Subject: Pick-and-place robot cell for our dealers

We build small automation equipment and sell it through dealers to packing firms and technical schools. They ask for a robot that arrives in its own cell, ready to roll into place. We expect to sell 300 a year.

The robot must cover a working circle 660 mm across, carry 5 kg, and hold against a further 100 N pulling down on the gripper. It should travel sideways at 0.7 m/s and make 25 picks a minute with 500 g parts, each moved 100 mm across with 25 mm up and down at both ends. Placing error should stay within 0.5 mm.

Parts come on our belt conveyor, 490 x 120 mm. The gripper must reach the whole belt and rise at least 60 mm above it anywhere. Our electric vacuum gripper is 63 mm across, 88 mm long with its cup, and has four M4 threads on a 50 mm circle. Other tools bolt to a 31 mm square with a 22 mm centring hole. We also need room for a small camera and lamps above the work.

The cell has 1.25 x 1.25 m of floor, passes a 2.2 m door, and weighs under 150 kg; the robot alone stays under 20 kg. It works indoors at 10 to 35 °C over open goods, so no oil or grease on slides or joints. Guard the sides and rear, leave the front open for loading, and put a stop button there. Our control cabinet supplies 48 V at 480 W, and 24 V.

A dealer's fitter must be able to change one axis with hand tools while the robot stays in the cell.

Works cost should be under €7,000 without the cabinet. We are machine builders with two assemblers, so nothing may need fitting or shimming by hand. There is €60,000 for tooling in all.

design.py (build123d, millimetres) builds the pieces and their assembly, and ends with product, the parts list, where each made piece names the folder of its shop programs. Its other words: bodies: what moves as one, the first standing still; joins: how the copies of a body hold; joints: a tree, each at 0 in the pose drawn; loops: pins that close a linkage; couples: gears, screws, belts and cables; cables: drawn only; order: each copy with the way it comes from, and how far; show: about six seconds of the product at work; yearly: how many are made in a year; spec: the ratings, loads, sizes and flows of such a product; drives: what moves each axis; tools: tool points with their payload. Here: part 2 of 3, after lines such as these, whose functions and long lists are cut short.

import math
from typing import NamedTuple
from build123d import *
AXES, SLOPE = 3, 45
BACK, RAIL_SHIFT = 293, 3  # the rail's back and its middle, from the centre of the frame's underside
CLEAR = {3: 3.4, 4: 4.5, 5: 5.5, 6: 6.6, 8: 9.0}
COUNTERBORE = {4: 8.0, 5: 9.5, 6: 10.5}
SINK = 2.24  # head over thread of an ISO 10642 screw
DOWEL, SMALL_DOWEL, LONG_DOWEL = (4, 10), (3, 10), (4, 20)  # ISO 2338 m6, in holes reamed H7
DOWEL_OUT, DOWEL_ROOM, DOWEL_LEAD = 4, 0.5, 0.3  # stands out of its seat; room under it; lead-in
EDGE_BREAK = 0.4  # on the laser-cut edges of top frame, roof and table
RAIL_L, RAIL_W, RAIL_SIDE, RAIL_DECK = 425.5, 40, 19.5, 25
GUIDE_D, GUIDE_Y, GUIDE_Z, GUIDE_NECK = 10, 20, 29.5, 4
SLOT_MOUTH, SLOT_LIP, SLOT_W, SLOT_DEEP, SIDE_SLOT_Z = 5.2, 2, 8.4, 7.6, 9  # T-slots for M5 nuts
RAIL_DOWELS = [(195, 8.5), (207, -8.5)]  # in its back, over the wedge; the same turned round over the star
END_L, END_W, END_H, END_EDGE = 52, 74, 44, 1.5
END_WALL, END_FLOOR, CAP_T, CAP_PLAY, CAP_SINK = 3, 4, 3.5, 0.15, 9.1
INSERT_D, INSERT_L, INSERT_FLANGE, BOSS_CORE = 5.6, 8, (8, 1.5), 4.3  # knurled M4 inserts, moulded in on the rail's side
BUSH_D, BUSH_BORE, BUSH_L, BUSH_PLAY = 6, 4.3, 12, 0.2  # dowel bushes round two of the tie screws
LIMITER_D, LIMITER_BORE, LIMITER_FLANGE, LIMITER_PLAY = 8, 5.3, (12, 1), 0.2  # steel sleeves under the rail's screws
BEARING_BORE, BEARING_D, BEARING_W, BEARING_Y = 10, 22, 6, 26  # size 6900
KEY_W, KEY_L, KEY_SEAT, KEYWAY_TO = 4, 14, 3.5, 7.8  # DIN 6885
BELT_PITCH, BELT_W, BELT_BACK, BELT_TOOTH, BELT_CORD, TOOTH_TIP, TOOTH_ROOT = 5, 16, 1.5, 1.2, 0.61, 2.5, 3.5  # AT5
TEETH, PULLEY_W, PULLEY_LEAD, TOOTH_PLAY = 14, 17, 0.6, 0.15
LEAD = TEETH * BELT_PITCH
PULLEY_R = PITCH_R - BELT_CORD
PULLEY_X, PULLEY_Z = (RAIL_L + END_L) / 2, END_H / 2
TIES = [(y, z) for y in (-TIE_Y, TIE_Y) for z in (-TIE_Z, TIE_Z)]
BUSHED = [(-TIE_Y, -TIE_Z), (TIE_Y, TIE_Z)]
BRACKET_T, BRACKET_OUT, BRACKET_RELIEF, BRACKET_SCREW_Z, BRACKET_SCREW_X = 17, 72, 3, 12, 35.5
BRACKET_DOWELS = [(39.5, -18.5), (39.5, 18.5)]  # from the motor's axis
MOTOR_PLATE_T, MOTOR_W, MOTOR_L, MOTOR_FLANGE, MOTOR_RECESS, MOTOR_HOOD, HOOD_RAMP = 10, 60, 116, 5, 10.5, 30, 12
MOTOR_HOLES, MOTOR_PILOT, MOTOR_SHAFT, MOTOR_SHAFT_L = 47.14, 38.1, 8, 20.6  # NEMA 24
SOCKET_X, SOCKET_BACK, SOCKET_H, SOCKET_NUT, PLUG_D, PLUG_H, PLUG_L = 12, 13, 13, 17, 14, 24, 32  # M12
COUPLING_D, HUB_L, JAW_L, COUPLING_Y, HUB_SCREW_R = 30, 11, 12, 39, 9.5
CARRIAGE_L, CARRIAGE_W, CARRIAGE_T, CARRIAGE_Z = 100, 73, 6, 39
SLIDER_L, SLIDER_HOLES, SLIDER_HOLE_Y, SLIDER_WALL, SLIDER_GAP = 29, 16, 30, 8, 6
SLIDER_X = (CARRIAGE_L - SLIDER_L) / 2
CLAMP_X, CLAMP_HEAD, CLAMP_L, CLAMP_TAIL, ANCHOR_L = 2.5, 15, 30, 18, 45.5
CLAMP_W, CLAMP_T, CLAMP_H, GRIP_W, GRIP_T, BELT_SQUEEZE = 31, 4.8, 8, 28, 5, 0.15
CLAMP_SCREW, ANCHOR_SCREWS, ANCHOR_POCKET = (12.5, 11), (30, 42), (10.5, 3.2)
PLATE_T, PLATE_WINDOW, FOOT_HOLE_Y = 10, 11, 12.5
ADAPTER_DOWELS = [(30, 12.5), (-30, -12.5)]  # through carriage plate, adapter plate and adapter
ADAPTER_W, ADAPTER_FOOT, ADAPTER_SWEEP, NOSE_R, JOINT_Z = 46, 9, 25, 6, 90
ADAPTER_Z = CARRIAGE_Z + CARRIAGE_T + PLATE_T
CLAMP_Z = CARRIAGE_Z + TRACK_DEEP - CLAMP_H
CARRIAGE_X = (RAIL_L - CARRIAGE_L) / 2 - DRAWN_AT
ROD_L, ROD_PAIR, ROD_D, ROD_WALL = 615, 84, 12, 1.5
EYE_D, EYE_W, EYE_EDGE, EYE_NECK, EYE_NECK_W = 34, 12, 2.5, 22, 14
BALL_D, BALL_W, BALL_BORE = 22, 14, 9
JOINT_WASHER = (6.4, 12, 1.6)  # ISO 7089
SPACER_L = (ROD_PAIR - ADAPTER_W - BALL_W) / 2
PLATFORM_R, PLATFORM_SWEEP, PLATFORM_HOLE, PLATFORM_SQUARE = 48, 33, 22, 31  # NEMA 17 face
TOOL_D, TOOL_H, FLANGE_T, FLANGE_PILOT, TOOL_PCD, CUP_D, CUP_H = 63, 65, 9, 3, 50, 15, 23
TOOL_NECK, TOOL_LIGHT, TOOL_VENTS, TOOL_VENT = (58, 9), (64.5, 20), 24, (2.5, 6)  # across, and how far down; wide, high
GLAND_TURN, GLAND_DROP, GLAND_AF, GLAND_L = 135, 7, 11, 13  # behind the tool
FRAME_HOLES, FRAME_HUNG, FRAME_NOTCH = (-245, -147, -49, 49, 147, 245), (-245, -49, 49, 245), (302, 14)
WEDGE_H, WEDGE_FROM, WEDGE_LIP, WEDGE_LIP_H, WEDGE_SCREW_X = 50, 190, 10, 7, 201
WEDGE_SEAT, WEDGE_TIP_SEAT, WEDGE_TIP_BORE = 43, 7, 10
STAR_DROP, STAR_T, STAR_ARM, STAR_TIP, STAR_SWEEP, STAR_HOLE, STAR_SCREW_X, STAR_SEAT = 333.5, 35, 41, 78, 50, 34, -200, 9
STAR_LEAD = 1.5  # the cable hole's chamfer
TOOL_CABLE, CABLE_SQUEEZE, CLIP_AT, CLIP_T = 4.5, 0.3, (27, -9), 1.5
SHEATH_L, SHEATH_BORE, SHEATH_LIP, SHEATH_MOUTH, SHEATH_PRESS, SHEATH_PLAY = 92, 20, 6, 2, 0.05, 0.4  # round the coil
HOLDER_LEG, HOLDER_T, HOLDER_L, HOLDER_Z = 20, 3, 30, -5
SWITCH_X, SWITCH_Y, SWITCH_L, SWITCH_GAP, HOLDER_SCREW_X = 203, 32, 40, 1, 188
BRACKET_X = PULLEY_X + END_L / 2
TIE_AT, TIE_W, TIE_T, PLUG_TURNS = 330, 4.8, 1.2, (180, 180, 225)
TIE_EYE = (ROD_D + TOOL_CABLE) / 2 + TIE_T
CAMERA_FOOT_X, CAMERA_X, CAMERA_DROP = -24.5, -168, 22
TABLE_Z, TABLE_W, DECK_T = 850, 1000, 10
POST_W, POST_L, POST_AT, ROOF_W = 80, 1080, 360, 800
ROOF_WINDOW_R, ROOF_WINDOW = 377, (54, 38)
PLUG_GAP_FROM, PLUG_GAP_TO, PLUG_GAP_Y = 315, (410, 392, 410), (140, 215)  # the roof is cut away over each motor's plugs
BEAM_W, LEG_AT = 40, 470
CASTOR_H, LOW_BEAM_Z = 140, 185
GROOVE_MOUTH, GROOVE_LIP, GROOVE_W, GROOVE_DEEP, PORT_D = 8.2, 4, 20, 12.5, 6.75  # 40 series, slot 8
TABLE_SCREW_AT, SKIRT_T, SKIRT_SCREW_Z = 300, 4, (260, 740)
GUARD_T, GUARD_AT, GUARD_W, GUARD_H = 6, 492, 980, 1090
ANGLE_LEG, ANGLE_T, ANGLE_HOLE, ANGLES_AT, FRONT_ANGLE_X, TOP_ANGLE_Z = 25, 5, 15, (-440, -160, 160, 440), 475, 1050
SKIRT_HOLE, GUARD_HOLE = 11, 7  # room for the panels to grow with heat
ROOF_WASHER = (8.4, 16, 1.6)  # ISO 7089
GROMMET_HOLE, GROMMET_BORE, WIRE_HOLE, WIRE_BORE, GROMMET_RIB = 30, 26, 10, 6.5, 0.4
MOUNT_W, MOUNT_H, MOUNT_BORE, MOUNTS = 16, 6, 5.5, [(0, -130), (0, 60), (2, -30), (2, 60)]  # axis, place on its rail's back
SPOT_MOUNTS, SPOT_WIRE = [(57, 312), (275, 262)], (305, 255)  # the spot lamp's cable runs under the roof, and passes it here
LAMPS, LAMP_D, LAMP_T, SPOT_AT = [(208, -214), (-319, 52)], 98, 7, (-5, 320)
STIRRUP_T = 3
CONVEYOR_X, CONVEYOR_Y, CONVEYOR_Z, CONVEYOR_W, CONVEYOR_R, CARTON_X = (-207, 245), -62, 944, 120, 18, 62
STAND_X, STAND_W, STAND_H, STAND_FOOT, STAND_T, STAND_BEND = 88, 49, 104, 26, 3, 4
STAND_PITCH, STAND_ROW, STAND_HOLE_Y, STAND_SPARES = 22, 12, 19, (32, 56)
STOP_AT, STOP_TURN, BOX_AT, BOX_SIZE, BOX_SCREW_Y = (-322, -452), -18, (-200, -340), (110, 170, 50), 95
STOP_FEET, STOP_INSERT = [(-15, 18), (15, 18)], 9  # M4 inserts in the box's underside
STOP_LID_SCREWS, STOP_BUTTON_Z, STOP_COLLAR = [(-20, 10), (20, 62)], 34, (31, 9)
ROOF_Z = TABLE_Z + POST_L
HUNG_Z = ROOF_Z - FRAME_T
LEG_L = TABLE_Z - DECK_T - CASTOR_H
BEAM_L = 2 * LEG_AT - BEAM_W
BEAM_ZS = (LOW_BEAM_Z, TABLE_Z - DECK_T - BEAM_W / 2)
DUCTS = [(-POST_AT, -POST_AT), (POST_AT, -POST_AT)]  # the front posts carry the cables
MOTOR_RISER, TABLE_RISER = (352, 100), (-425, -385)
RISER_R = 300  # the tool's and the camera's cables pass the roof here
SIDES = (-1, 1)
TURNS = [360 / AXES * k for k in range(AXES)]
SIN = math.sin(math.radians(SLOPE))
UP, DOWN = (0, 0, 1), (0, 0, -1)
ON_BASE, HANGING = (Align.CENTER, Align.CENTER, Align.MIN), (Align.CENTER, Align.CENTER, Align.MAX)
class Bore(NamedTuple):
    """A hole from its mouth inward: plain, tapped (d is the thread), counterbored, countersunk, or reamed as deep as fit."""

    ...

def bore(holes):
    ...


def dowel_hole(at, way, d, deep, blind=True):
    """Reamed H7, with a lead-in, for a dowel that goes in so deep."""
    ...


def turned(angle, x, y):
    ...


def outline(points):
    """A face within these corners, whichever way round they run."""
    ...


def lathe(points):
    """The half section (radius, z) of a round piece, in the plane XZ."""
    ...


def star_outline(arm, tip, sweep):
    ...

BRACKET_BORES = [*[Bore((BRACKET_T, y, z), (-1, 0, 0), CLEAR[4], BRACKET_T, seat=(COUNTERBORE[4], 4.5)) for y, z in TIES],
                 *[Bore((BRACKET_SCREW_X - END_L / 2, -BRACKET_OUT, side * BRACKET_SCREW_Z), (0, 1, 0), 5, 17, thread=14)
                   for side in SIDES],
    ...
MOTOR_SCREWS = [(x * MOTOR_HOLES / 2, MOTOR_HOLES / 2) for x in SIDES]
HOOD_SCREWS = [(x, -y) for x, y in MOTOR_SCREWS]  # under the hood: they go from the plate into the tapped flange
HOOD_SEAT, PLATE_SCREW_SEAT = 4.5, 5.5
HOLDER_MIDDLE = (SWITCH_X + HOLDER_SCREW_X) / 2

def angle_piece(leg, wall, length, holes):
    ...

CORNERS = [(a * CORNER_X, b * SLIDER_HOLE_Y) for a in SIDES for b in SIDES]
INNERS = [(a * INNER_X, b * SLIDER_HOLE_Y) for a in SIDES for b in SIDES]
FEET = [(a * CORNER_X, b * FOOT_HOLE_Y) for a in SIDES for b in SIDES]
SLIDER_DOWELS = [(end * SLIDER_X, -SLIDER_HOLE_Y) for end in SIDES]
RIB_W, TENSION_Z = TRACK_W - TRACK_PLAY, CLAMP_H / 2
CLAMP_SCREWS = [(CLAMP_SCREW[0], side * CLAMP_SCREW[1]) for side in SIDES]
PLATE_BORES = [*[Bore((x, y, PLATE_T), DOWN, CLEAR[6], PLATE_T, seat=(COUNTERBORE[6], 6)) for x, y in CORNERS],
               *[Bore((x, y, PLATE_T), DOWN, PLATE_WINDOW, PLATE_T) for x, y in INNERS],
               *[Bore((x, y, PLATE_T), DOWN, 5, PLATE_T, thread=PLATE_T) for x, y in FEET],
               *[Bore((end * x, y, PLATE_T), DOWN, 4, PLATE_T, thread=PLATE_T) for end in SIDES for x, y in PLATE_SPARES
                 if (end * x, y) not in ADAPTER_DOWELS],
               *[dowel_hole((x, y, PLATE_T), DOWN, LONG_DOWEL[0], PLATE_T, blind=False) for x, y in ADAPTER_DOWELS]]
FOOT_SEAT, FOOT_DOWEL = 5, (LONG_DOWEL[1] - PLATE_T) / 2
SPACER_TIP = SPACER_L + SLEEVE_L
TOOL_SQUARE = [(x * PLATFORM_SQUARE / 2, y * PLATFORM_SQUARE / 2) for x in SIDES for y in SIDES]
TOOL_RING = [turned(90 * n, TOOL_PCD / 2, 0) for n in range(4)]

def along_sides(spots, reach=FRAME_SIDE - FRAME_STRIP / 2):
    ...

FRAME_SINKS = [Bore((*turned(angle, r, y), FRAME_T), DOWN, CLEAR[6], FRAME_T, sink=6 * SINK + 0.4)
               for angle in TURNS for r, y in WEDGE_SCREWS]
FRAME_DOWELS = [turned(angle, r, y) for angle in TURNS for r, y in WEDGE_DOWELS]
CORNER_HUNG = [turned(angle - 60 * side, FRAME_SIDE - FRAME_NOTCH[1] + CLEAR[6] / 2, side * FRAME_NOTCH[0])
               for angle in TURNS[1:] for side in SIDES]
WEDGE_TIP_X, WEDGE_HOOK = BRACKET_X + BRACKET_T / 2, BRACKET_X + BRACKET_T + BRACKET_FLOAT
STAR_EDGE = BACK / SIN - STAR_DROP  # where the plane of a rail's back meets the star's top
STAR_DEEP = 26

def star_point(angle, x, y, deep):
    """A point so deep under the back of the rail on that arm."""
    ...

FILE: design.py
STAR_BORES = [Bore(star_point(angle, STAR_SCREW_X, 0, STAR_DEEP), (*turned(angle, SIN, 0), -SIN), CLEAR[5], STAR_DEEP,
                   seat=(COUNTERBORE[5], STAR_DEEP - STAR_SEAT)) for angle in TURNS]
STAR_DOWEL_HOLES = [dowel_hole(star_point(angle, -x, -y, 0), (*turned(angle, -SIN, 0), SIN), DOWEL[0], DOWEL[1] - DOWEL_OUT)
                    for angle in TURNS for x, y in RAIL_DOWELS]
STAR_THREADS = [Bore((CAMERA_FOOT_X, 0, 0), DOWN, 6, 16, thread=12), Bore((*CLIP_AT, 0), DOWN, 5, 14, thread=11)]


def make_star():
    """Joins the three rails at their lower ends, each on two dowels."""
    with BuildPart() as star:
        extrude(star_outline(STAR_ARM, STAR_TIP, STAR_SWEEP), -STAR_T)
        seat = Plane.XZ * outline([(STAR_EDGE, 0), (STAR_EDGE, -STAR_T), (STAR_EDGE - STAR_T, -STAR_T)])
        for angle in TURNS:
            extrude(seat.rotate(Axis.Z, angle), STAR_ARM, both=True, mode=Mode.SUBTRACT)
        bore([Bore((0, 0, z), way, STAR_HOLE, STAR_T, sink=STAR_HOLE + 2 * STAR_LEAD) for z, way in ((0, DOWN), (-STAR_T, UP))])
        bore([*STAR_THREADS, *STAR_BORES, *STAR_DOWEL_HOLES])
    return star.part


SHEATH_R, SHEATH_FIT = (STAR_HOLE - SHEATH_PLAY) / 2, (STAR_HOLE + SHEATH_PRESS) / 2
SHEATH_PROFILE = [(SHEATH_R - 0.4, -SHEATH_L), (SHEATH_R, 0.4 - SHEATH_L), (SHEATH_R, -STAR_T), (SHEATH_FIT, 1 - STAR_T),
                  (SHEATH_FIT, SHEATH_PRESS / 2 - STAR_LEAD), (STAR_HOLE / 2 + STAR_LEAD - 0.3, -0.3), (STAR_HOLE / 2 + STAR_LEAD - 0.3, 0)]


def make_cable_guide():
    """Houses the coil of the tool's cable between the idler housings, and leads it out under them over a round lip.
    It is pressed into the star from above, and its collar lies in the hole's chamfer, under the camera arm's foot."""
    with BuildPart() as guide:
        with BuildSketch(Plane.XZ) as wall:
            add(outline([(SHEATH_BORE / 2, 0), (SHEATH_BORE / 2, -SHEATH_L), *SHEATH_PROFILE]))
            lip, mouth = wall.vertices().group_by(Axis.X)[0].sort_by(Axis.Y)
            fillet(lip, SHEATH_LIP)
            fillet(wall.vertices().sort_by_distance(mouth)[0], SHEATH_MOUTH)
        revolve(axis=Axis.Z)
    return guide.part


# ---------------------------------------------------------------- cell
def ports(wide):
    steps = [-wide / 2 + BEAM_W * (n + 0.5) for n in range(wide // BEAM_W)]
    return [(x, y) for x in steps for y in steps]


def profile_section(wide):
    """A slotted profile of the 40 series."""
    half = [(0, GROOVE_MOUTH / 2), (-GROOVE_LIP, GROOVE_MOUTH / 2), (-GROOVE_LIP, GROOVE_W / 2), (-GROOVE_LIP - 3, GROOVE_W / 2),
            (-GROOVE_DEEP, 4.5)]
    rows = sorted({x for x, y in ports(wide)})
    with BuildSketch() as section:
        RectangleRounded(wide, wide, 3)
        with Locations(*[Rot(0, 0, 90 * n) * Pos(wide / 2, row) for n in range(4) for row in rows]):
            add(outline(half + [(x, -y) for x, y in reversed(half)]), mode=Mode.SUBTRACT)
        with GridLocations(wide - 10, wide - 10, 2, 2):
            RectangleRounded(5.5, 5.5, 1, mode=Mode.SUBTRACT)
        with Locations(*ports(wide)):
            Circle(PORT_D / 2, mode=Mode.SUBTRACT)
        if wide > BEAM_W:  # the cable duct
            arm = [(17, -13), (27, -13), (32, -7.5), (37, -7.5), (37, 7.5), (32, 7.5), (27, 13), (17, 13)]
            add(outline([turned(90 * n, x, y) for n in range(4) for x, y in arm]), mode=Mode.SUBTRACT)
    return section.sketch


def port_bores(wide, length, ends=(0, 1)):
    return [Bore((x, y, end * length), (0, 0, 1 - 2 * end), 8, 25, thread=20) for end in ends for x, y in ports(wide)]


POST_BORES, BEAM_BORES = port_bores(POST_W, POST_L), port_bores(BEAM_W, BEAM_L)
LEG_BORES = [*[Bore((*turned(angle, -BEAM_W / 2, 0), z - CASTOR_H), (*turned(angle, 1, 0), 0), 7, BEAM_W)
               for angle in (0, 90) for z in BEAM_ZS],
             *port_bores(BEAM_W, LEG_L, ends=(0,))]


def profile_piece(wide, length, holes):
    with BuildPart() as profile:
        extrude(profile_section(wide), length)
        bore(holes)
    return profile.part


def make_post():
    return profile_piece(POST_W, POST_L, POST_BORES)


def make_beam():
    return profile_piece(BEAM_W, BEAM_L, BEAM_BORES)


def make_leg():
    return profile_piece(BEAM_W, LEG_L, LEG_BORES)


def sheet_piece(shape, thick, holes, edge=0):
    with BuildPart() as sheet:
        extrude(shape, thick)
        if edge:
            chamfer(sheet.faces().filter_by(Plane.XY).edges(), edge)
        bore(holes)
    return sheet.part


def panel_outline(wide, high):
    with BuildSketch() as panel:
        RectangleRounded(wide, high, 3)
    return panel.sketch


def through(spots, d, thick=DECK_T, **kind):
    return [Bore((x, y, thick), DOWN, d, thick, **kind) for x, y in spots]


POSTS = [(x * POST_AT, y * POST_AT) for x in SIDES for y in SIDES]
POST_SCREWS = [(x + a, y + b) for x, y in POSTS for a, b in ports(POST_W)]
TABLE_SCREWS = [turned(90 * n, LEG_AT, side * TABLE_SCREW_AT) for n in range(4) for side in SIDES]
GUARD_ANGLES = [Rot(0, 0, angle) * Pos(at, -GUARD_AT) for angle in (90, 270, 180) for at in ANGLES_AT]
FRONT_ANGLES = [Pos(side * FRONT_ANGLE_X, -GUARD_AT) for side in SIDES]
STANDS = [Pos(side * STAND_X, CONVEYOR_Y) * Rot(0, 0, angle) * Pos(0, CONVEYOR_W / 2) for angle in (180, 0) for side in SIDES]
ANGLE_SCREWS = [tuple((place * Pos(0, ANGLE_HOLE)).position)[:2] for place in GUARD_ANGLES + FRONT_ANGLES]
STAND_SCREWS = [tuple((place * Pos(side * STAND_PITCH / 2, STAND_HOLE_Y)).position)[:2] for place in STANDS for side in SIDES]
BOX_SCREWS = [(BOX_AT[0], BOX_AT[1] + side * BOX_SCREW_Y) for side in SIDES]
STOP_SCREWS = [tuple(Vector(STOP_AT) + Vector(turned(STOP_TURN, x, y)))[:2] for x, y in STOP_FEET]
ROOF_GROMMETS = [*DUCTS, *[turned(angle, *MOTOR_RISER) for angle in TURNS[:2]]]
TABLE_GROMMETS = [*DUCTS, TABLE_RISER]
RISERS = [turned(TURNS[0], RISER_R, 0), turned(TURNS[2], RISER_R, 0)]
WIRES = [*LAMPS, *RISERS, SPOT_WIRE]
ROOF_BORES = [*through(POST_SCREWS, CLEAR[8]), *through(ROOF_GROMMETS, GROMMET_HOLE), *through(WIRES, WIRE_HOLE),
              *through([SPOT_AT], CLEAR[5]), *through(along_sides(FRAME_HUNG), 5, thread=DECK_T, sink=5 + 2 * EDGE_BREAK),
              *through(CORNER_HUNG, 6, thread=DECK_T, sink=6 + 2 * EDGE_BREAK)]
TABLE_BORES = [*through(POST_SCREWS, CLEAR[8]), *through(TABLE_GROMMETS, GROMMET_HOLE),
               *through(TABLE_SCREWS, CLEAR[8], sink=8 * SINK + 0.4), *through(STOP_SCREWS, CLEAR[4]),
               *through(ANGLE_SCREWS + STAND_SCREWS + BOX_SCREWS, 5, thread=DECK_T)]
GUARD_FOOT = [(at, ANGLE_HOLE - GUARD_H / 2) for at in ANGLES_AT]
GUARD_HEAD = [(side * (GUARD_AT - ANGLE_HOLE), TOP_ANGLE_Z - GUARD_H / 2) for side in SIDES]
SIDE_GUARD_BORES = through(GUARD_FOOT + GUARD_HEAD[1:], GUARD_HOLE, GUARD_T)
REAR_GUARD_BORES = through(GUARD_FOOT + GUARD_HEAD, GUARD_HOLE, GUARD_T)
SKIRT_SCREWS = [(side * LEG_AT, z - CASTOR_H - LEG_L / 2) for side in SIDES for z in SKIRT_SCREW_Z]
SKIRT_SIZE = (2 * LEG_AT + BEAM_W, LEG_L - 4)
SKIRT_BORES = through(SKIRT_SCREWS, SKIRT_HOLE, SKIRT_T)
ANGLE_BORES = [Bore((0, ANGLE_HOLE, 0), UP, CLEAR[5], ANGLE_T), Bore((0, 0, ANGLE_HOLE), (0, 1, 0), 5, ANGLE_T, thread=ANGLE_T)]


def roof_outline():
    """Windows over each motor's plugs and each wedge's screws let one axis come off while the robot hangs."""
    with BuildSketch() as roof:
        add(panel_outline(ROOF_W, ROOF_W))
        for angle, to in zip(TURNS, PLUG_GAP_TO):
            with Locations(Rot(0, 0, angle) * Pos(PLUG_GAP_FROM, PLUG_GAP_Y[0])):
                RectangleRounded(to - PLUG_GAP_FROM, PLUG_GAP_Y[1] - PLUG_GAP_Y[0], 6, align=(Align.MIN, Align.MIN), mode=Mode.SUBTRACT)
        with PolarLocations(ROOF_WINDOW_R, AXES):
            RectangleRounded(*ROOF_WINDOW, 3, mode=Mode.SUBTRACT)
    return roof.sketch


def make_roof():
    return sheet_piece(roof_outline(), DECK_T, ROOF_BORES, EDGE_BREAK)


def make_table():
    return sheet_piece(panel_outline(TABLE_W, TABLE_W), DECK_T, TABLE_BORES, EDGE_BREAK)


def make_side_guard():
    return sheet_piece(panel_outline(GUARD_W, GUARD_H), GUARD_T, SIDE_GUARD_BORES)


def make_rear_guard():
    return sheet_piece(panel_outline(GUARD_W, GUARD_H), GUARD_T, REAR_GUARD_BORES)


def make_skirt():
    return sheet_piece(panel_outline(*SKIRT_SIZE), SKIRT_T, SKIRT_BORES)


def make_guard_angle():
    return angle_piece(ANGLE_LEG, ANGLE_T, ANGLE_LEG, ANGLE_BORES)


STAND_WEB_HOLES = [*[(side * STAND_PITCH / 2, CONVEYOR_Z - TABLE_Z - down) for down in (0, STAND_ROW) for side in SIDES],
                   *[(0, z) for z in STAND_SPARES]]


def make_conveyor_stand():
    with BuildPart() as stand:
        with BuildSketch(Plane.YZ) as bent:
            add(outline([(0, 0), (STAND_FOOT, 0), (STAND_FOOT, STAND_T), (STAND_T, STAND_T), (STAND_T, STAND_H), (0, STAND_H)]))
            fillet(bent.vertices().sort_by_distance((STAND_T, STAND_T, 0))[0], STAND_BEND)
            fillet(bent.vertices().sort_by_distance((0, 0, 0))[0], STAND_BEND + STAND_T)
        extrude(amount=STAND_W / 2, both=True)
        bore([*[Bore((x, 0, z), (0, 1, 0), CLEAR[5], STAND_T) for x, z in STAND_WEB_HOLES],
              *[Bore((side * STAND_PITCH / 2, STAND_HOLE_Y, 0), UP, CLEAR[5], STAND_T) for side in SIDES]])
    return stand.part


# ---------------------------------------------------------------- standard parts
CAP_HEAD = {3: (5.5, 2.5), 4: (7, 3), 5: (8.5, 4), 6: (10, 5), 8: (13, 6)}  # head, key
BUTTON_HEAD = {5: (9.5, 2.75, 3), 6: (10.5, 3.3, 4), 8: (14, 4.4, 5)}  # head, height, key
NUT = {5: (8, 4.7), 8: (13, 4)}  # across flats, height


def make_screw(size):
    standard, thread = size.split()
    d, length = (int(n) for n in thread[1:].split("x"))
    if standard == "ISO4762":
        (head, key), top = CAP_HEAD[d], d
        points = [(d / 2, 0), (head / 2, 0), (head / 2, 0.9 * d), (head / 2 - 0.1 * d, top)]
    elif standard == "ISO7380":
        head, top, key = BUTTON_HEAD[d]
        points = [(d / 2, 0), (head / 2, 0), (head / 2, 0.15 * top), (0.45 * head, 0.4 * top), (0.35 * head, 0.75 * top),
                  (0.22 * head, top)]
    else:
        head, top, key = SINK * d, 0, 0.6 * d
        points = [(d / 2, (d - head) / 2), (head / 2, 0)]
    with BuildPart() as screw:
        revolve(lathe([(0, -length), (0.39 * d, -length), (d / 2, 0.11 * d - length), *points, (0, top)]), Axis.Z)
        with BuildSketch(Plane.XY.offset(top)):
            RegularPolygon(key / 2, 6, major_radius=False)
        extrude(amount=-0.4 * d, mode=Mode.SUBTRACT)
    return screw.part


def make_nut(d):
    with BuildPart() as nut:
        with BuildSketch():
            RegularPolygon(NUT[d][0] / 2, 6, major_radius=False)
            Circle(d / 2, mode=Mode.SUBTRACT)
        extrude(amount=NUT[d][1])
    return nut.part


def make_ring(inside, outside, high):
    with BuildPart() as ring:
        Cylinder(outside / 2, high, align=ON_BASE)
        Cylinder(inside / 2, high, align=ON_BASE, mode=Mode.SUBTRACT)
    return ring.part


def make_flanged_sleeve(inside, outside, long, flange):
    """Its flange stands on z = 0."""
    with BuildPart() as sleeve:
        Cylinder(outside / 2, long, align=HANGING)
        Cylinder(flange[0] / 2, flange[1], align=ON_BASE)
        bore([Bore((0, 0, flange[1]), DOWN, inside, long + flange[1])])
    return sleeve.part


def make_housing_insert():
    return make_flanged_sleeve(4, INSERT_D, INSERT_L, INSERT_FLANGE)


def make_rail_sleeve():
    """Carries the screw's force through the housing's plastic floor to the rail."""
    return make_flanged_sleeve(LIMITER_BORE, LIMITER_D, END_FLOOR, LIMITER_FLANGE)


def make_dowel(d, long):
    with BuildPart() as dowel:
        Cylinder(d / 2, long, align=ON_BASE)
        chamfer(dowel.edges().filter_by(GeomType.CIRCLE), d / 10)
    return dowel.part

def make_dowel_bush():
    with BuildPart() as bush:
        Cylinder(BUSH_D / 2, BUSH_L, align=ON_BASE)
        chamfer(bush.edges().filter_by(GeomType.CIRCLE), DOWEL_LEAD)
        Cylinder(BUSH_BORE / 2, BUSH_L, align=ON_BASE, mode=Mode.SUBTRACT)
    return bush.part


def make_slot_nut(length, wide, thick, d):
    with BuildPart() as nut:
        Box(length, wide, thick, align=HANGING)
        Cylinder(d / 2, thick, align=HANGING, mode=Mode.SUBTRACT)
    return nut.part


def make_key():
    with BuildPart() as key:
        with BuildSketch(Plane.YZ.offset(KEY_SEAT)):
            SlotOverall(KEY_L, KEY_W, rotation=90)
        extrude(amount=KEY_W)
    return key.part


def make_belt():
    """Round both pulleys and through the rail's duct."""
    turn, run = LEAD / 2, 2 * PULLEY_X
    spots = []
    for n in range(round(2 * (turn + run) / BELT_PITCH)):
        half, s = divmod(n * BELT_PITCH, turn + run)
        spots.append(Rot(0, 0, 180 * half) * Pos(PULLEY_X - max(s - turn, 0), 0) * Rot(0, 0, 90 - 180 * min(s / turn, 1)))
    tip, land = PULLEY_R - BELT_TOOTH, PULLEY_R
    tooth = [(land, TOOTH_ROOT / 2), (tip, TOOTH_TIP / 2), (tip, -TOOTH_TIP / 2), (land, -TOOTH_ROOT / 2)]
    with BuildPart() as belt:
        with BuildSketch(Plane.XZ):
            SlotCenterToCenter(run, 2 * (PULLEY_R + BELT_BACK))
            add(outline([(spot * Pos(corner)).position for spot in spots for corner in tooth]), mode=Mode.SUBTRACT)
        extrude(amount=BELT_W / 2, both=True)
    return belt.part


# ---------------------------------------------------------------- bought units
SOCKETS = [Pos(side * SOCKET_X, -MOTOR_W / 2, MOTOR_L - SOCKET_BACK) * Rot(90, 0, 0) for side in SIDES]


def make_motor():
    """The stepper on its face, with the encoder and two sockets in its hood."""
    with BuildPart() as motor:
        with BuildSketch():
            RectangleRounded(MOTOR_W, MOTOR_W, 2.5)
        extrude(amount=MOTOR_L)
        hood = MOTOR_L - MOTOR_HOOD
        for side, long in ((1, MOTOR_L), (-1, hood - HOOD_RAMP)):
            with BuildSketch(Plane.XY.offset(MOTOR_FLANGE)):
                with Locations(*[(x * MOTOR_W / 2, side * MOTOR_W / 2) for x in SIDES]):
                    RectangleRounded(2 * MOTOR_RECESS, 2 * MOTOR_RECESS, 4)
            extrude(amount=long - MOTOR_FLANGE, mode=Mode.SUBTRACT)
        for side in SIDES:  # these two recesses run out into the hood
            for z, out in ((hood - HOOD_RAMP, 0), (hood, MOTOR_RECESS - 1)):
                with BuildSketch(Plane.XY.offset(z)):
                    with Locations((side * (MOTOR_W / 2 + out), -MOTOR_W / 2 - out)):
                        RectangleRounded(2 * MOTOR_RECESS, 2 * MOTOR_RECESS, 4)
            loft(mode=Mode.SUBTRACT)
        with BuildSketch(Plane.XY.offset(hood + 0.5)):  # the hood's seam
            Rectangle(MOTOR_W + 2, MOTOR_W + 2)
            RectangleRounded(MOTOR_W - 1, MOTOR_W - 1, 2, mode=Mode.SUBTRACT)
        extrude(amount=0.8, mode=Mode.SUBTRACT)
        Cylinder(MOTOR_PILOT / 2, 1.6, align=HANGING)
        with BuildSketch(*[Plane(socket) for socket in SOCKETS]):
            RegularPolygon(SOCKET_NUT / 2, 6, major_radius=False)
        extrude(amount=3)
        with Locations(*SOCKETS):
            Cylinder(6, SOCKET_H, align=ON_BASE)
        bore([Bore((x, y, 0), UP, d, MOTOR_FLANGE) for d, spots in ((CLEAR[4], MOTOR_SCREWS), (4, HOOD_SCREWS)) for x, y in spots])
        bore([Bore((0, 0, -1.6), UP, MOTOR_SHAFT + 0.06, 100), Bore((0, 0, 12), UP, 36.6, 64)])
    return motor.part


def make_motor_rotor():
    with BuildPart() as rotor:
        with Locations((0, 0, -MOTOR_SHAFT_L)):
            Cylinder(MOTOR_SHAFT / 2, MOTOR_SHAFT_L + 96, align=ON_BASE)
        with Locations((0, 0, 12.1)):
            Cylinder(18, 63.8, align=ON_BASE)
    return rotor.part


def make_plug():
    """Angled M12 plug; its cable leaves along y."""
    with BuildPart() as plug:
        with Locations((0, 0, 4)):
            Cylinder(PLUG_D / 2 + 0.5, 11, align=ON_BASE)
            Cylinder(PLUG_D / 2 - 0.5, PLUG_H - 4, align=ON_BASE)
        with Locations(Plane((0, -PLUG_D / 2, PLUG_H), z_dir=(0, 1, 0))):
            Cylinder(PLUG_D / 2, PLUG_L - 4, align=ON_BASE)
            Cylinder(PLUG_D / 2 - 2, PLUG_L + PLUG_D / 2, align=ON_BASE)
        Cylinder(6, SOCKET_H, align=ON_BASE, mode=Mode.SUBTRACT)
    return plug.part


def jaws(start, count, sweep, inner):
    """Sectors of the coupling's ring."""
    with BuildSketch() as sectors:
        with PolarLocations(0, count, start_angle=start):
            add(outline([(0, 0), turned(-sweep / 2, COUPLING_D, 0), turned(sweep / 2, COUPLING_D, 0)]))
        Circle(COUPLING_D / 2, mode=Mode.INTERSECT)
        Circle(inner / 2, mode=Mode.SUBTRACT)
    return sectors.sketch


def make_coupling_hub(hole):
    with BuildPart() as hub:
        Cylinder(COUPLING_D / 2, HUB_L, align=ON_BASE)
        extrude(Plane.XY.offset(HUB_L) * jaws(90, 2, 55, 15), JAW_L - 1)
        Box(COUPLING_D, 1.2, HUB_L, align=(Align.MIN, Align.CENTER, Align.MIN), mode=Mode.SUBTRACT)
        bore([Bore((0, 0, 0), UP, hole, HUB_L),
              Bore((HUB_SCREW_R, COUPLING_D / 2, HUB_L / 2), (0, -1, 0), CLEAR[3], COUPLING_D / 2, seat=(6, 10)),
              Bore((HUB_SCREW_R, 0, HUB_L / 2), (0, -1, 0), 3, COUPLING_D / 2)])
    return hub.part


def make_coupling_spider():
    with BuildPart() as spider:
        extrude(jaws(45, 4, 35, 12), JAW_L)
        add(make_ring(10.5, 14.5, JAW_L))
    return spider.part


def make_home_switch():
    with BuildPart() as switch:
        Cylinder(4, SWITCH_L - 6, align=HANGING)
        Cylinder(3.3, SWITCH_L, align=HANGING)
    return switch.part


GLAND = Rot(0, 0, GLAND_TURN) * Pos(TOOL_LIGHT[0] / 2 + 1, 0, -GLAND_DROP) * Rot(0, 90, 0)


def make_vacuum_tool():
    """Electric vacuum generator with a vented neck and a light ring, on its top face."""
    r, neck, light = TOOL_D / 2, TOOL_NECK[0] / 2, TOOL_LIGHT[0] / 2
    with BuildPart() as tool:
        revolve(lathe([(0, 0), (neck, 0), (neck, -TOOL_NECK[1]), (light - 1, -TOOL_NECK[1]), (light, -TOOL_NECK[1] - 1),
                       (light, -TOOL_LIGHT[1]), (r, -TOOL_LIGHT[1]), (r, 2 - TOOL_H), (r - 2, -TOOL_H), (0, -TOOL_H)]), Axis.Z)
        with Locations((0, 0, -TOOL_NECK[1] / 2)):
            with PolarLocations(neck, TOOL_VENTS, start_angle=180 / TOOL_VENTS):
                Box(2, *TOOL_VENT, mode=Mode.SUBTRACT)
        with Locations(GLAND):
            Cylinder(GLAND_AF / 2, 8, align=HANGING)
        bore([*[Bore((x, y, 0), DOWN, 4, 10) for x, y in TOOL_RING], Bore((0, 0, -TOOL_H), UP, 9.73, 8), Bore((0, 0, -TOOL_H), UP, 4, 30)])
    return tool.part


def make_tool_gland():
    """Its dome nut clamps the tool's lead, and so holds it to the platform against 30 N."""
    with BuildPart() as gland:
        Cylinder(GLAND_AF / 2 - 1, GLAND_L, align=ON_BASE)
        fillet(gland.edges().sort_by(Axis.Z)[-1], 2)
        for start, long in ((0, 3), (5, 5)):
            with BuildSketch(Plane.XY.offset(start)):
                RegularPolygon(GLAND_AF / 2, 6, major_radius=False, rotation=30)
            extrude(amount=long)
        Cylinder((TOOL_CABLE - CABLE_SQUEEZE) / 2, GLAND_L, align=ON_BASE, mode=Mode.SUBTRACT)
    return gland.part


def make_cup_nipple():
    with BuildPart() as nipple:
        Cylinder(9.73 / 2, 6, align=ON_BASE)  # G1/8
        with BuildSketch():
            RegularPolygon(7, 6, major_radius=False)
        extrude(amount=-7)
        Cylinder(3, 12, align=HANGING)
        Cylinder(1.75, 30, mode=Mode.SUBTRACT)
    return nipple.part


def make_suction_cup():
    r = CUP_D / 2
    with BuildPart() as cup:
        revolve(lathe([(3, -7), (r - 1, -7), (r, -12), (r - 2.5, -15), (r - 0.5, -18), (r - 2.5, -20), (r - 0.5, -CUP_H), (r - 1.3, -CUP_H),
                       (r - 3.7, -20), (r - 1.9, -18), (r - 3.7, -15), (3, -12)]), Axis.Z)
    return cup.part


def make_cable_tie():
    """Crossed round a rod and the tool's cable and drawn tight: it grips both, and nothing slides in it."""
    with BuildPart() as tie:
        Cylinder(ROD_D / 2 + TIE_T, TIE_W)
        with Locations((0, -ROD_D / 2 - 2.5, 0)):
            Box(6, 5, TIE_W + 2)  # its lock
        with Locations(Plane((TIE_EYE, 0, 0), z_dir=(0, 1, 0))):
            Cylinder(TOOL_CABLE / 2 + TIE_T, TIE_W)
            Cylinder((TOOL_CABLE - CABLE_SQUEEZE) / 2, ROD_D, mode=Mode.SUBTRACT)
        Cylinder(ROD_D / 2, 2 * TIE_W, mode=Mode.SUBTRACT)
    return tie.part


def make_cable_clip():
    """A P-clip, about its screw; it takes the pull of the tool's cable."""
    r = TOOL_CABLE / 2
    with BuildPart() as clip:
        with BuildSketch(Plane.YZ):
            with Locations((-6, 0)):
                Rectangle(6 - CLIP_AT[1], CLIP_T, align=(Align.MIN, Align.MIN))
            with Locations((-CLIP_AT[1], r + 1.2)):
                Circle(r + 1)
                Circle(r, mode=Mode.SUBTRACT)
        extrude(amount=5, both=True)
        bore([Bore((0, 0, 0), UP, CLEAR[5], CLIP_T)])
    return clip.part


def make_camera_arm():
    """Articulated arm, from its foot on the star to the camera's top; one knob locks it."""
    reach = CAMERA_X - CAMERA_FOOT_X
    with BuildPart() as arm:
        with BuildSketch():
            with Locations((-25, 0)):
                SlotCenterToCenter(50, 15)
        extrude(amount=5)
        with Locations((-64, 0, -3)):
            Sphere(11)
        with Locations(Plane((-64, 0, -3), z_dir=(-1, 0, 0))):
            Cylinder(4, -reach - 70, align=ON_BASE)
        with Locations(Plane((-98, 0, -18), z_dir=(0, 1, 0))):
            Cylinder(13, 24)
        with Locations((reach + 10, 0, -CAMERA_DROP)):
            Cone(8, 14, 31, align=ON_BASE)
            Cylinder(3, 6, align=HANGING)
        bore([Bore((0, 0, 0), UP, CLEAR[6], 5)])
    return arm.part


def make_camera():
    with BuildPart() as camera:
        with BuildSketch():
            RectangleRounded(50, 36, 3)
        extrude(amount=-37)
        Cylinder(12.5, 44, align=HANGING)
        with Locations((0, 0, -42)):
            Cylinder(15.5, 47, align=HANGING)
        bore([Bore((10, 0, 0), DOWN, 6, 7), Bore((0, 0, -89), UP, 26, 3)])
    return camera.part


def make_roof_lamp():
    with BuildPart() as lamp:
        revolve(lathe([(0, 0), (LAMP_D / 2, 0), (LAMP_D / 2, 2 - LAMP_T), (LAMP_D / 2 - 4, -LAMP_T), (0, -LAMP_T)]), Axis.Z)
    return lamp.part


def make_spot_lamp():
    """A spot lamp in its stirrup, on the stirrup's top."""
    with BuildPart() as lamp:
        Box(56, 18, 72, align=HANGING)
        with Locations((0, 0, -STIRRUP_T)):
            Box(51, 18, 72, align=HANGING, mode=Mode.SUBTRACT)
        revolve(lathe([(0, -32), (15, -32), (22, -38), (25, -50), (25, -92), (31, -98), (31, -115), (27, -115), (25, -110), (0, -110)]),
                Axis.Z)
        with Locations(Plane.YZ.shift_origin((0, 0, -64))):
            Cylinder(5, 64)
        with Locations((0, 0, -104)):  # clips of the front ring
            with PolarLocations(31, 4):
                Box(6, 10, 12)
        bore([Bore((0, 0, 0), DOWN, CLEAR[5], STIRRUP_T)])
    return lamp.part


CONVEYOR_L, CONVEYOR_MIDDLE = CONVEYOR_X[1] - CONVEYOR_X[0], sum(CONVEYOR_X) / 2
CONVEYOR_BORES = [Bore((a * STAND_X + b * STAND_PITCH / 2, side * CONVEYOR_W / 2, 0), (0, -side, 0), 5, 9)
                  for side in SIDES for a in SIDES for b in SIDES]
CONVEYOR_SLOT_X, CONVEYOR_SLOT_Z, CONVEYOR_PLATE_SCREWS = (-143, 154), 6, (-179, -153, 166, 202)
CONVEYOR_SEAM_X, CONVEYOR_JACK_X, CONVEYOR_NOTCH = 187, 178, (232, 26)  # the block that tensions its belt; a slit under the idler
CONVEYOR_MOTOR = (CONVEYOR_X[0] - 17, -CONVEYOR_W / 2 - 26, -7)


def make_conveyor_frame():
    with BuildPart() as frame:
        with BuildSketch(Plane.XZ):
            with Locations((CONVEYOR_MIDDLE, 0)):
                SlotCenterToCenter(CONVEYOR_L, 2 * CONVEYOR_R - 3)
        extrude(amount=CONVEYOR_W / 2, both=True)
        with Locations(*[(sum(CONVEYOR_SLOT_X) / 2, side * CONVEYOR_W / 2, CONVEYOR_SLOT_Z) for side in SIDES]):
            Box(CONVEYOR_SLOT_X[1] - CONVEYOR_SLOT_X[0], 4, 4, mode=Mode.SUBTRACT)
        for side in SIDES:  # the plates that carry the rollers, and their screws
            with BuildSketch(Plane.XZ.offset(side * CONVEYOR_W / 2)):
                for roller, end in zip(CONVEYOR_X, CONVEYOR_SLOT_X):
                    with Locations((roller, 0)):
                        Circle(CONVEYOR_R - 2)
                    with Locations(((roller + end) / 2, 0)):
                        Rectangle(abs(roller - end), 2 * CONVEYOR_R - 4)
            extrude(amount=side * 2)
            with Locations(*[Plane((x, side * (CONVEYOR_W / 2 + 2), CONVEYOR_SLOT_Z), z_dir=(0, side, 0)) for x in CONVEYOR_PLATE_SCREWS]):
                add(make_ring(4, 9, 3))
            with BuildSketch(Plane.XZ.offset(side * (CONVEYOR_W / 2 + 2))):
                with Locations((CONVEYOR_SEAM_X, 0)):
                    Rectangle(1, 2 * CONVEYOR_R)
                with Locations((CONVEYOR_JACK_X, CONVEYOR_SLOT_Z)):
                    SlotOverall(9, 6)
                with Locations((CONVEYOR_NOTCH[0], 4.5 - CONVEYOR_R)):
                    SlotOverall(CONVEYOR_NOTCH[1], 2)
            extrude(amount=-side * 2, mode=Mode.SUBTRACT)
        with Locations(Plane(CONVEYOR_MOTOR, x_dir=(1, 0, 0), z_dir=(0, 1, 0))):
            Box(60, 62, 26, align=ON_BASE)
        bore(CONVEYOR_BORES)
    return frame.part


def make_conveyor_belt():
    with BuildPart() as belt:
        with BuildSketch(Plane.XZ):
            with Locations((CONVEYOR_MIDDLE, 0)):
                SlotCenterToCenter(CONVEYOR_L, 2 * CONVEYOR_R)
                SlotCenterToCenter(CONVEYOR_L, 2 * CONVEYOR_R - 3, mode=Mode.SUBTRACT)
        extrude(amount=CONVEYOR_W / 2 - 3, both=True)
    return belt.part


CONVEYOR_PLUGS = [(CONVEYOR_MOTOR[0] + 62, CONVEYOR_MOTOR[1] - 68, CONVEYOR_MOTOR[2] + side * 11) for side in SIDES]


def make_conveyor_motor():
    face = Plane(CONVEYOR_MOTOR, x_dir=(1, 0, 0), z_dir=(0, -1, 0))
    with BuildPart() as motor:
        with BuildSketch(face):
            RectangleRounded(56, 56, 3)
        extrude(amount=80)
        with BuildSketch(face.offset(MOTOR_FLANGE)):
            with GridLocations(56, 56, 2, 2):
                RectangleRounded(18, 18, 3)
        extrude(amount=80, mode=Mode.SUBTRACT)
        with Locations(*[face * Pos(x, y, MOTOR_FLANGE) for x, y in MOTOR_SCREWS + HOOD_SCREWS]):
            add(make_ring(3, 7, 4))
        with Locations(*[Plane(at, z_dir=(-1, 0, 0)) for at in CONVEYOR_PLUGS]):
            Cone(4.5, 6.5, 10, align=ON_BASE)
            with Locations((0, 0, 10)):
                Cylinder(6.5, 26, align=ON_BASE)
            with Locations((0, 0, 21)):  # the plugs' nuts
                Cylinder(7.5, 9, align=ON_BASE)
    return motor.part


def stop_shell(start, depth):
    with BuildPart() as shell:
        with BuildSketch(Plane.XZ.offset(start)):
            with Locations((0, 36)):
                RectangleRounded(60, 72, 7)
        extrude(amount=depth)
    return shell.part


def make_stop_lid():
    with BuildPart() as lid:
        add(stop_shell(-8, 34))
        chamfer(lid.faces().sort_by(Axis.Y)[0].edges(), 3)
        with Locations(Plane((0, -26, STOP_BUTTON_Z), z_dir=(0, -1, 0))):
            Cone(STOP_COLLAR[0] / 2 + 1, STOP_COLLAR[0] / 2, STOP_COLLAR[1], align=ON_BASE)
        bore([Bore((x, -26, z), (0, 1, 0), 7, 4) for x, z in STOP_LID_SCREWS])
    return lid.part


def make_stop_lid_screw():
    """The head of a captive screw in the lid."""
    with BuildPart() as head:
        Cylinder(3, 3, align=ON_BASE)
        fillet(head.edges().sort_by(Axis.Z)[-1], 1)
        with Locations((0, 0, 3)):
            with PolarLocations(0, 2, angular_range=180):
                Box(3.6, 0.8, 1.5, align=HANGING, mode=Mode.SUBTRACT)
    return head.part


def make_stop_base():
    with BuildPart() as base:
        add(stop_shell(-28, 20))
        bore([Bore((x, y, 0), UP, 4, STOP_INSERT) for x, y in STOP_FEET])
    return base.part


def make_stop_button():
    with BuildPart() as button:
        revolve(outline([(0, -26 - STOP_COLLAR[1]), (14, -26 - STOP_COLLAR[1]), (14, -38), (19, -42), (19, -49), (15, -53), (0, -55)]),
                Axis.Y)
    return button.part


def make_stop_gland():
    """A gland with a spiral guard against kinks."""
    ribs = [(-44 - 7 * n - dx, 8 - 0.45 * n - dy) for n in range(8) for dx, dy in ((0, 0), (4, 0), (4, 2), (7, 2))]
    with BuildPart() as gland:
        revolve(outline([(-30, 0), (-30, 10), (-44, 10), *ribs, (-100, 0)]), Axis.X)
        with BuildSketch(Plane.YZ.offset(-30), Plane.YZ.offset(-37)):  # body and nut
            RegularPolygon(10.5, 6, major_radius=False)
        extrude(amount=-5)
    return gland.part


def make_base_connector():
    """The connector housing under the table, where the cabinet's cables plug in."""
    with BuildPart() as box:
        with BuildSketch():
            RectangleRounded(*BOX_SIZE[:2], 8)
        extrude(amount=-BOX_SIZE[2])
        Box(30, 2 * BOX_SCREW_Y + 20, 4, align=HANGING)
        with Locations((0, 0, -BOX_SIZE[2])):
            Box(44, 120, 14, align=HANGING)
        with Locations((0, 0, -BOX_SIZE[2] - 4)):
            Box(36, 112, 10, align=HANGING, mode=Mode.SUBTRACT)
        bore([Bore((0, side * BOX_SCREW_Y, 0), DOWN, CLEAR[5], 4) for side in SIDES])
    return box.part


def make_grommet(hole, inside):
    """A push-in bush; its rib is squeezed in the hole."""
    r, low = hole / 2, 1 - DECK_T
    with BuildPart() as grommet:
        revolve(lathe([(inside / 2, low), (r - 0.5, low), (r + GROMMET_RIB, low + 3), (r, low + 3.5), (r, 0), (r + 3, 0), (r + 2, 2),
                       (inside / 2 + 1, 2), (inside / 2, 1)]), Axis.Z)
    return grommet.part


def make_cable_mount(wide):
    """A self-adhesive pad with a tie round the cable."""
    with BuildPart() as mount:
        Box(wide, wide, 1.2, align=ON_BASE)
        Box(6, 5, MOUNT_H - 2, align=ON_BASE)
        with Locations(Plane.YZ.shift_origin((0, 0, MOUNT_H))):
            Cylinder(MOUNT_BORE / 2 + 1, 3)
            Cylinder(MOUNT_BORE / 2, wide, mode=Mode.SUBTRACT)
    return mount.part


WHEEL_D, WHEEL_TRAIL = 100, 30


def make_castor_fork():
    axle = WHEEL_D / 2 - CASTOR_H
    with BuildPart() as fork:
        Cylinder(4, 16, align=ON_BASE)
        Cylinder(30, 22, align=HANGING)
        with BuildSketch(Plane.XZ):
            add(outline([(-20, -20), (20, -20), (WHEEL_TRAIL + 12, axle), (WHEEL_TRAIL - 12, axle)]))
            with Locations((WHEEL_TRAIL, axle)):
                Circle(12)
        extrude(amount=20, both=True)
        with Locations((0, 0, -24)):
            Box(WHEEL_D * 2, 33, CASTOR_H, align=HANGING, mode=Mode.SUBTRACT)
        with Locations(Plane((WHEEL_TRAIL, 0, axle), z_dir=(0, 1, 0))):
            Cylinder(5, 46)
    return fork.part


def make_castor_wheel():
    with BuildPart() as wheel:
        Cylinder(WHEEL_D / 2, 32)
        fillet(wheel.edges().filter_by(GeomType.CIRCLE), 7)
        Cylinder(5, 32, mode=Mode.SUBTRACT)
    return wheel.part


def make_corner_pad():
    """Hook tape for a front panel, which is not fitted."""
    with BuildPart() as pad:
        extrude(outline([(0, 0), (72, 0), (72, -38), (40, -38), (40, -52), (0, -52)]), 1, both=True)
    return pad.part


def make_carton():
    with BuildPart() as carton:
        Box(26, 26, 20, align=ON_BASE)
    return carton.part


# ---------------------------------------------------------------- places
def facing(at, way):
    """The place of a screw or nut whose head looks that way."""
    return Location(Plane(at, z_dir=way))


def direction(place, way):
    return (place * Pos(way)).position - place.position


HUNG = Pos(0, 0, HUNG_Z)
AXIS = [HUNG * Rot(0, 0, angle) * Location(Plane((0, 0, 0), x_dir=(SIN, 0, SIN), z_dir=(SIN, 0, -SIN))) * Pos(RAIL_SHIFT, 0, BACK)
        for angle in TURNS]
DRIVE_END = Pos(PULLEY_X, 0, PULLEY_Z)
IDLER_END = Pos(-PULLEY_X, 0, PULLEY_Z) * Rot(0, 0, 180)
ENDS = [DRIVE_END, IDLER_END]
ACROSS = Rot(90, 0, 0)  # z toward the motor
SHAFTS = [DRIVE_END * ACROSS * Rot(0, 0, 90), IDLER_END * ACROSS * Rot(0, 0, 90 + 180 / TEETH)]
MOTOR_PLATE = DRIVE_END * ACROSS * Pos(0, 0, BRACKET_OUT)
MOTOR = MOTOR_PLATE * Pos(0, 0, MOTOR_PLATE_T)
HUBS = [DRIVE_END * ACROSS * Pos(0, 0, COUPLING_Y),
        DRIVE_END * ACROSS * Pos(0, 0, COUPLING_Y + 2 * HUB_L + JAW_L) * Rot(0, 0, 270) * Rot(180, 0, 0)]
RAIL_SEATS = [end * facing((END_FLOOR - END_L / 2, side * GUIDE_Y, GUIDE_Z - PULLEY_Z), (1, 0, 0)) for end in ENDS for side in SIDES]
CARRIAGE = Pos(CARRIAGE_X, 0, 0)
SLIDERS = [CARRIAGE * Pos(end * SLIDER_X, side * GUIDE_Y, GUIDE_Z) * Rot(0, 0, 90 - 90 * side) for end in (1, -1) for side in SIDES]
CLAMPS = [CARRIAGE * Rot(0, 0, angle) * Pos(0, 0, CLAMP_Z) for angle in (0, 180)]
SWITCH = Pos(SWITCH_X, -SWITCH_Y, 0)
UPPER = [axis * CARRIAGE * Pos(0, 0, JOINT_Z) for axis in AXIS]
SPREAD = UPPER[0].position.X - PLATFORM_R
PLATFORM = Pos(0, 0, UPPER[0].position.Z - math.sqrt(ROD_L**2 - SPREAD**2))
LOWER = [PLATFORM * Rot(0, 0, angle) * Pos(PLATFORM_R, 0, 0) * Rot(180, 0, 0) for angle in TURNS]
# A joint has z along its screw, outward from the side of the adapter or platform.
JOINTS = [line * facing((0, side * ADAPTER_W / 2, 0), (0, side, 0)) for k in range(AXES) for side in SIDES for line in (UPPER[k], LOWER[k])]
BALLS = [joint * Pos(0, 0, SPACER_L + BALL_W / 2) for joint in JOINTS]
EYES = [Location(Plane(ball.position, x_dir=BALLS[n ^ 1].position - ball.position, z_dir=direction(ball, UP)))
        for n, ball in enumerate(BALLS)]
RODS = [eye * Pos(EYE_NECK, 0, 0) * Rot(0, 90, 0) for eye in EYES[::2]]
# The tie's x points to the other rod of its pair, and its y across the pair's plane, inward and up.
TIED = 2  # the left rod of the rear pair
CABLE_TIE = Location(Plane((RODS[TIED] * Pos(0, 0, TIE_AT)).position, x_dir=RODS[TIED + 1].position - RODS[TIED].position,
                           z_dir=direction(RODS[TIED], UP)))
PLUGS = [axis * MOTOR * socket * Rot(0, 0, turn) for axis, turn in zip(AXIS, PLUG_TURNS) for socket in SOCKETS]
FLANGE = PLATFORM * Pos(0, 0, -NOSE_R)
TOOL = FLANGE * Pos(0, 0, -FLANGE_T)
STAR = HUNG * Pos(0, 0, -STAR_DROP)
CAMERA = STAR * Pos(CAMERA_X, 0, -CAMERA_DROP)
TABLE = Pos(0, 0, TABLE_Z)
LEGS = [Rot(0, 0, 90 * n) * Pos(-LEG_AT, -LEG_AT, CASTOR_H) for n in range(4)]
BEAMS = [Rot(0, 0, 90 * n) * Pos(-BEAM_L / 2, -LEG_AT, z) * Rot(0, 90, 0) for z in BEAM_ZS for n in range(4)]
SKIRTS = [Location(Plane((side * (LEG_AT + BEAM_W / 2), 0, CASTOR_H + LEG_L / 2), x_dir=(0, side, 0), z_dir=(side, 0, 0)))
          for side in SIDES]
SIDE_GUARDS = [Location(Plane((x, 0, TABLE_Z + GUARD_H / 2), x_dir=(0, 1, 0), z_dir=(1, 0, 0))) for x in (GUARD_AT, -GUARD_AT - GUARD_T)]
TOP_ANGLES = [TABLE * Location(Plane((side * GUARD_AT, GUARD_AT, TOP_ANGLE_Z), x_dir=(0, 0, side), z_dir=(0, -1, 0))) for side in SIDES]
SKIRT_SEATS = [skirt * Pos(x, y, SKIRT_T) for skirt in SKIRTS for x, y in SKIRT_SCREWS]
GUARD_SEATS = [place * facing((0, -GUARD_T, ANGLE_HOLE), (0, -1, 0)) for place in [TABLE * angle for angle in GUARD_ANGLES] + TOP_ANGLES]
CORNER_SEATS = [place * facing((0, ANGLE_HOLE, -GUARD_T), DOWN) for place in TOP_ANGLES]
SPOT_RUN = (Vector(SPOT_MOUNTS[1]) - Vector(SPOT_MOUNTS[0])).normalized()
CONVEYOR = Pos(0, CONVEYOR_Y, CONVEYOR_Z)
STOP = TABLE * Pos(STOP_AT) * Rot(0, 0, STOP_TURN)


def each_axis(*places):
    return [axis * place for axis in AXIS for place in places]


PLACES = {
    "Rail": each_axis(Pos()),
    "Drive housing": each_axis(DRIVE_END),
    "Idler housing": each_axis(IDLER_END),
    "Housing cap": each_axis(*ENDS),
    "Rail sleeve": each_axis(*RAIL_SEATS),
    "Rail screw": each_axis(*[seat * Pos(0, 0, LIMITER_FLANGE[1]) for seat in RAIL_SEATS]),
    "Drive tie screw": each_axis(*[DRIVE_END * facing((END_L / 2 + BRACKET_T - BRACKET_BORES[0].seat[1], y, z), (1, 0, 0))
                                   for y, z in TIES]),
    "Idler tie screw": each_axis(*[IDLER_END * facing((END_L / 2 - CAP_SINK / 2 + 2 * SINK, y, z), (1, 0, 0)) for y, z in TIES]),
    "Housing insert": each_axis(*[end * facing((-END_L / 2, y, z), (-1, 0, 0)) for end in ENDS for y, z in TIES]),
    "Dowel bush": each_axis(*[DRIVE_END * facing((END_L / 2 + DOWEL_OUT, y, z), (-1, 0, 0)) for y, z in BUSHED]),
    "Drive shaft": each_axis(SHAFTS[0]),
    "Idler shaft": each_axis(SHAFTS[1]),
    "Key": each_axis(*SHAFTS),
    "Pulley": each_axis(*SHAFTS),
    "Belt guide": each_axis(*[shaft * Rot(flip, 0, 0) * Pos(0, 0, PULLEY_W / 2) for shaft in SHAFTS for flip in (0, 180)]),
    "Bearing inner ring": each_axis(*[shaft * Rot(flip, 0, 0) * Pos(0, 0, BEARING_Y) for shaft in SHAFTS for flip in (0, 180)]),
    "Belt": each_axis(Pos(0, 0, PULLEY_Z)),
    "Motor bracket": each_axis(Pos(BRACKET_X, 0, PULLEY_Z)),
    "Motor plate": each_axis(MOTOR_PLATE),
    "Motor plate screw": each_axis(*[MOTOR * Pos(BRACKET_SCREW_X, side * BRACKET_SCREW_Z, -PLATE_SCREW_SEAT) for side in SIDES]),
    "Motor plate dowel": each_axis(*[MOTOR_PLATE * Pos(x, y, DOWEL_OUT - SMALL_DOWEL[1]) for x, y in BRACKET_DOWELS]),
    "Motor": each_axis(MOTOR),
    "Motor rotor": each_axis(MOTOR),
    "Motor screw": each_axis(*[MOTOR * Pos(x, y, MOTOR_FLANGE) for x, y in MOTOR_SCREWS]),
    "Hood screw": each_axis(*[MOTOR_PLATE * facing((x, y, HOOD_SEAT), DOWN) for x, y in HOOD_SCREWS]),
    "Motor plug": PLUGS[::2],
    "Encoder plug": PLUGS[1::2],
    "Coupling shaft hub": each_axis(HUBS[0]),
    "Coupling motor hub": each_axis(HUBS[1]),
    "Coupling spider": each_axis(HUBS[0] * Pos(0, 0, HUB_L)),
    "Coupling screw": each_axis(*[hub * facing((HUB_SCREW_R, COUPLING_D / 2 - 10, HUB_L / 2), (0, 1, 0)) for hub in HUBS]),
    "Rail nut": each_axis(facing((WEDGE_SCREW_X, 0, SLOT_LIP), DOWN), facing((STAR_SCREW_X, 0, SLOT_LIP), DOWN),
                          Pos(HOLDER_SCREW_X, SLOT_LIP - RAIL_W / 2, SIDE_SLOT_Z) * ACROSS),
    "Switch holder": each_axis(Pos(HOLDER_MIDDLE, -RAIL_W / 2, HOLDER_Z) * Rot(0, 0, 180)),
    "Holder screw": each_axis(Pos(HOLDER_SCREW_X, -RAIL_W / 2 - HOLDER_T, SIDE_SLOT_Z) * ACROSS),
    "Home switch": each_axis(SWITCH * Pos(0, 0, GUIDE_Z - SLIDER_WALL - SWITCH_GAP)),
    "Switch nut": each_axis(SWITCH * Pos(0, 0, HOLDER_Z + HOLDER_T), SWITCH * facing((0, 0, HOLDER_Z), DOWN)),
    "Bearing housing": each_axis(*SLIDERS),
    "Liner": each_axis(*[slider * Location(Plane((0, 0, 0), x_dir=(0, -1, -1), z_dir=(1, 0, 0))) for slider in SLIDERS]),
    "Carriage plate": each_axis(CARRIAGE * Pos(0, 0, CARRIAGE_Z)),
    "Carriage screw": each_axis(*[CARRIAGE * Pos(x, y, CARRIAGE_Z + CARRIAGE_T) for x, y in INNERS]),
    "Slider dowel": each_axis(*[CARRIAGE * Pos(x, y, CARRIAGE_Z - DOWEL_OUT) for x, y in SLIDER_DOWELS]),
    "Belt clamp": each_axis(CLAMPS[0]),
    "Belt tensioner": each_axis(CLAMPS[1]),
    "Anchor screw": each_axis(*[CARRIAGE * Pos(x, 0, CARRIAGE_Z + CARRIAGE_T) for x in ANCHOR_SCREWS]),

    "Toothed plate": each_axis(*[clamp * Pos(0, 0, BELT_SQUEEZE - BELT_BACK) for clamp in CLAMPS]),
    "Clamp screw": each_axis(*[clamp * Pos(x, y, CLAMP_T - 0.2) for clamp in CLAMPS for x, y in CLAMP_SCREWS]),
    "Tension screw": each_axis(CLAMPS[1] * facing((CLAMP_X + CLAMP_L, 0, TENSION_Z), (1, 0, 0))),
    "Adapter plate": each_axis(CARRIAGE * Pos(0, 0, ADAPTER_Z - PLATE_T)),
    "Adapter plate screw": each_axis(*[CARRIAGE * Pos(x, y, ADAPTER_Z - PLATE_BORES[0].seat[1]) for x, y in CORNERS]),
    "Adapter dowel": each_axis(*[CARRIAGE * Pos(x, y, ADAPTER_Z + FOOT_DOWEL - LONG_DOWEL[1]) for x, y in ADAPTER_DOWELS]),
    "Adapter": each_axis(CARRIAGE * Pos(0, 0, ADAPTER_Z)),
    "Adapter screw": each_axis(*[CARRIAGE * Pos(x, y, ADAPTER_Z + ADAPTER_FOOT - FOOT_SEAT) for x, y in FEET]),
    "Wedge": each_axis(Pos()),
    "Rail dowel": each_axis(*[Pos(end * x, end * y, DOWEL_OUT - DOWEL[1]) for end in (1, -1) for x, y in RAIL_DOWELS]),
    "Frame dowel": [HUNG * Pos(x, y, DOWEL_OUT - DOWEL[1]) for x, y in FRAME_DOWELS],
    "Wedge screw": each_axis(facing((WEDGE_SCREW_X, 0, -WEDGE_SEAT), DOWN)),
    "Wedge tip screw": each_axis(facing((WEDGE_TIP_X, 0, -WEDGE_TIP_SEAT), DOWN)),
    "Star screw": each_axis(facing((STAR_SCREW_X, 0, -STAR_SEAT), DOWN)),
    "Star": [STAR],
    "Cable guide": [STAR],
    "Cable clip": [STAR * Pos(CLIP_AT)],
    "Clip screw": [STAR * Pos(*CLIP_AT, CLIP_T)],
    "Top frame": [HUNG],
    "Frame screw": [HUNG * Pos(hole.at) * Pos(0, 0, -0.2) for hole in FRAME_SINKS],
    "Hanging screw": [HUNG * facing((x, y, 0), DOWN) for x, y in along_sides(FRAME_HUNG)],
    "Corner screw": [HUNG * facing((x, y, 0), DOWN) for x, y in CORNER_HUNG],
    "Joint spacer": JOINTS,
    "Ball": BALLS,
    "Joint washer": [joint * Pos(0, 0, SPACER_TIP) for joint in JOINTS],
    "Joint screw": [joint * Pos(0, 0, SPACER_TIP + JOINT_WASHER[2]) for joint in JOINTS],
    "Rod eye": EYES,
    "Rod": RODS,
    "Platform": [PLATFORM],
    "Tool flange": [FLANGE],
    "Flange screw": [PLATFORM * Pos(x, y, NOSE_R) for x, y in TOOL_SQUARE],
    "Tool screw": [FLANGE * Pos(x, y, -0.2) for x, y in TOOL_RING],
    "Vacuum tool": [TOOL],
    "Tool gland": [TOOL * GLAND],
    "Cup nipple": [TOOL * Pos(0, 0, -TOOL_H)],
    "Suction cup": [TOOL * Pos(0, 0, -TOOL_H)],
    "Cable tie": [CABLE_TIE],
    "Camera arm": [STAR * Pos(CAMERA_FOOT_X, 0, 0)],
    "Camera arm screw": [STAR * Pos(CAMERA_FOOT_X, 0, 5)],
    "Camera": [CAMERA],
    "Roof": [Pos(0, 0, ROOF_Z)],
    "Roof washer": [Pos(x, y, ROOF_Z + DECK_T) for x, y in POST_SCREWS],
    "Roof screw": [Pos(x, y, ROOF_Z + DECK_T + ROOF_WASHER[2]) for x, y in POST_SCREWS],
    "Roof lamp": [Pos(x, y, ROOF_Z) for x, y in LAMPS],
    "Spot lamp": [Pos(*SPOT_AT, ROOF_Z)],
    "Spot lamp screw": [Pos(*SPOT_AT, ROOF_Z + DECK_T)],
    "Spot lamp nut": [facing((*SPOT_AT, ROOF_Z - STIRRUP_T), DOWN)],
    "Grommet": [*[Pos(x, y, ROOF_Z + DECK_T) for x, y in ROOF_GROMMETS], *[facing((x, y, TABLE_Z - DECK_T), DOWN) for x, y in DUCTS],
                TABLE * Pos(TABLE_GROMMETS[-1])],
    "Small grommet": [Pos(x, y, ROOF_Z + DECK_T) for x, y in WIRES],
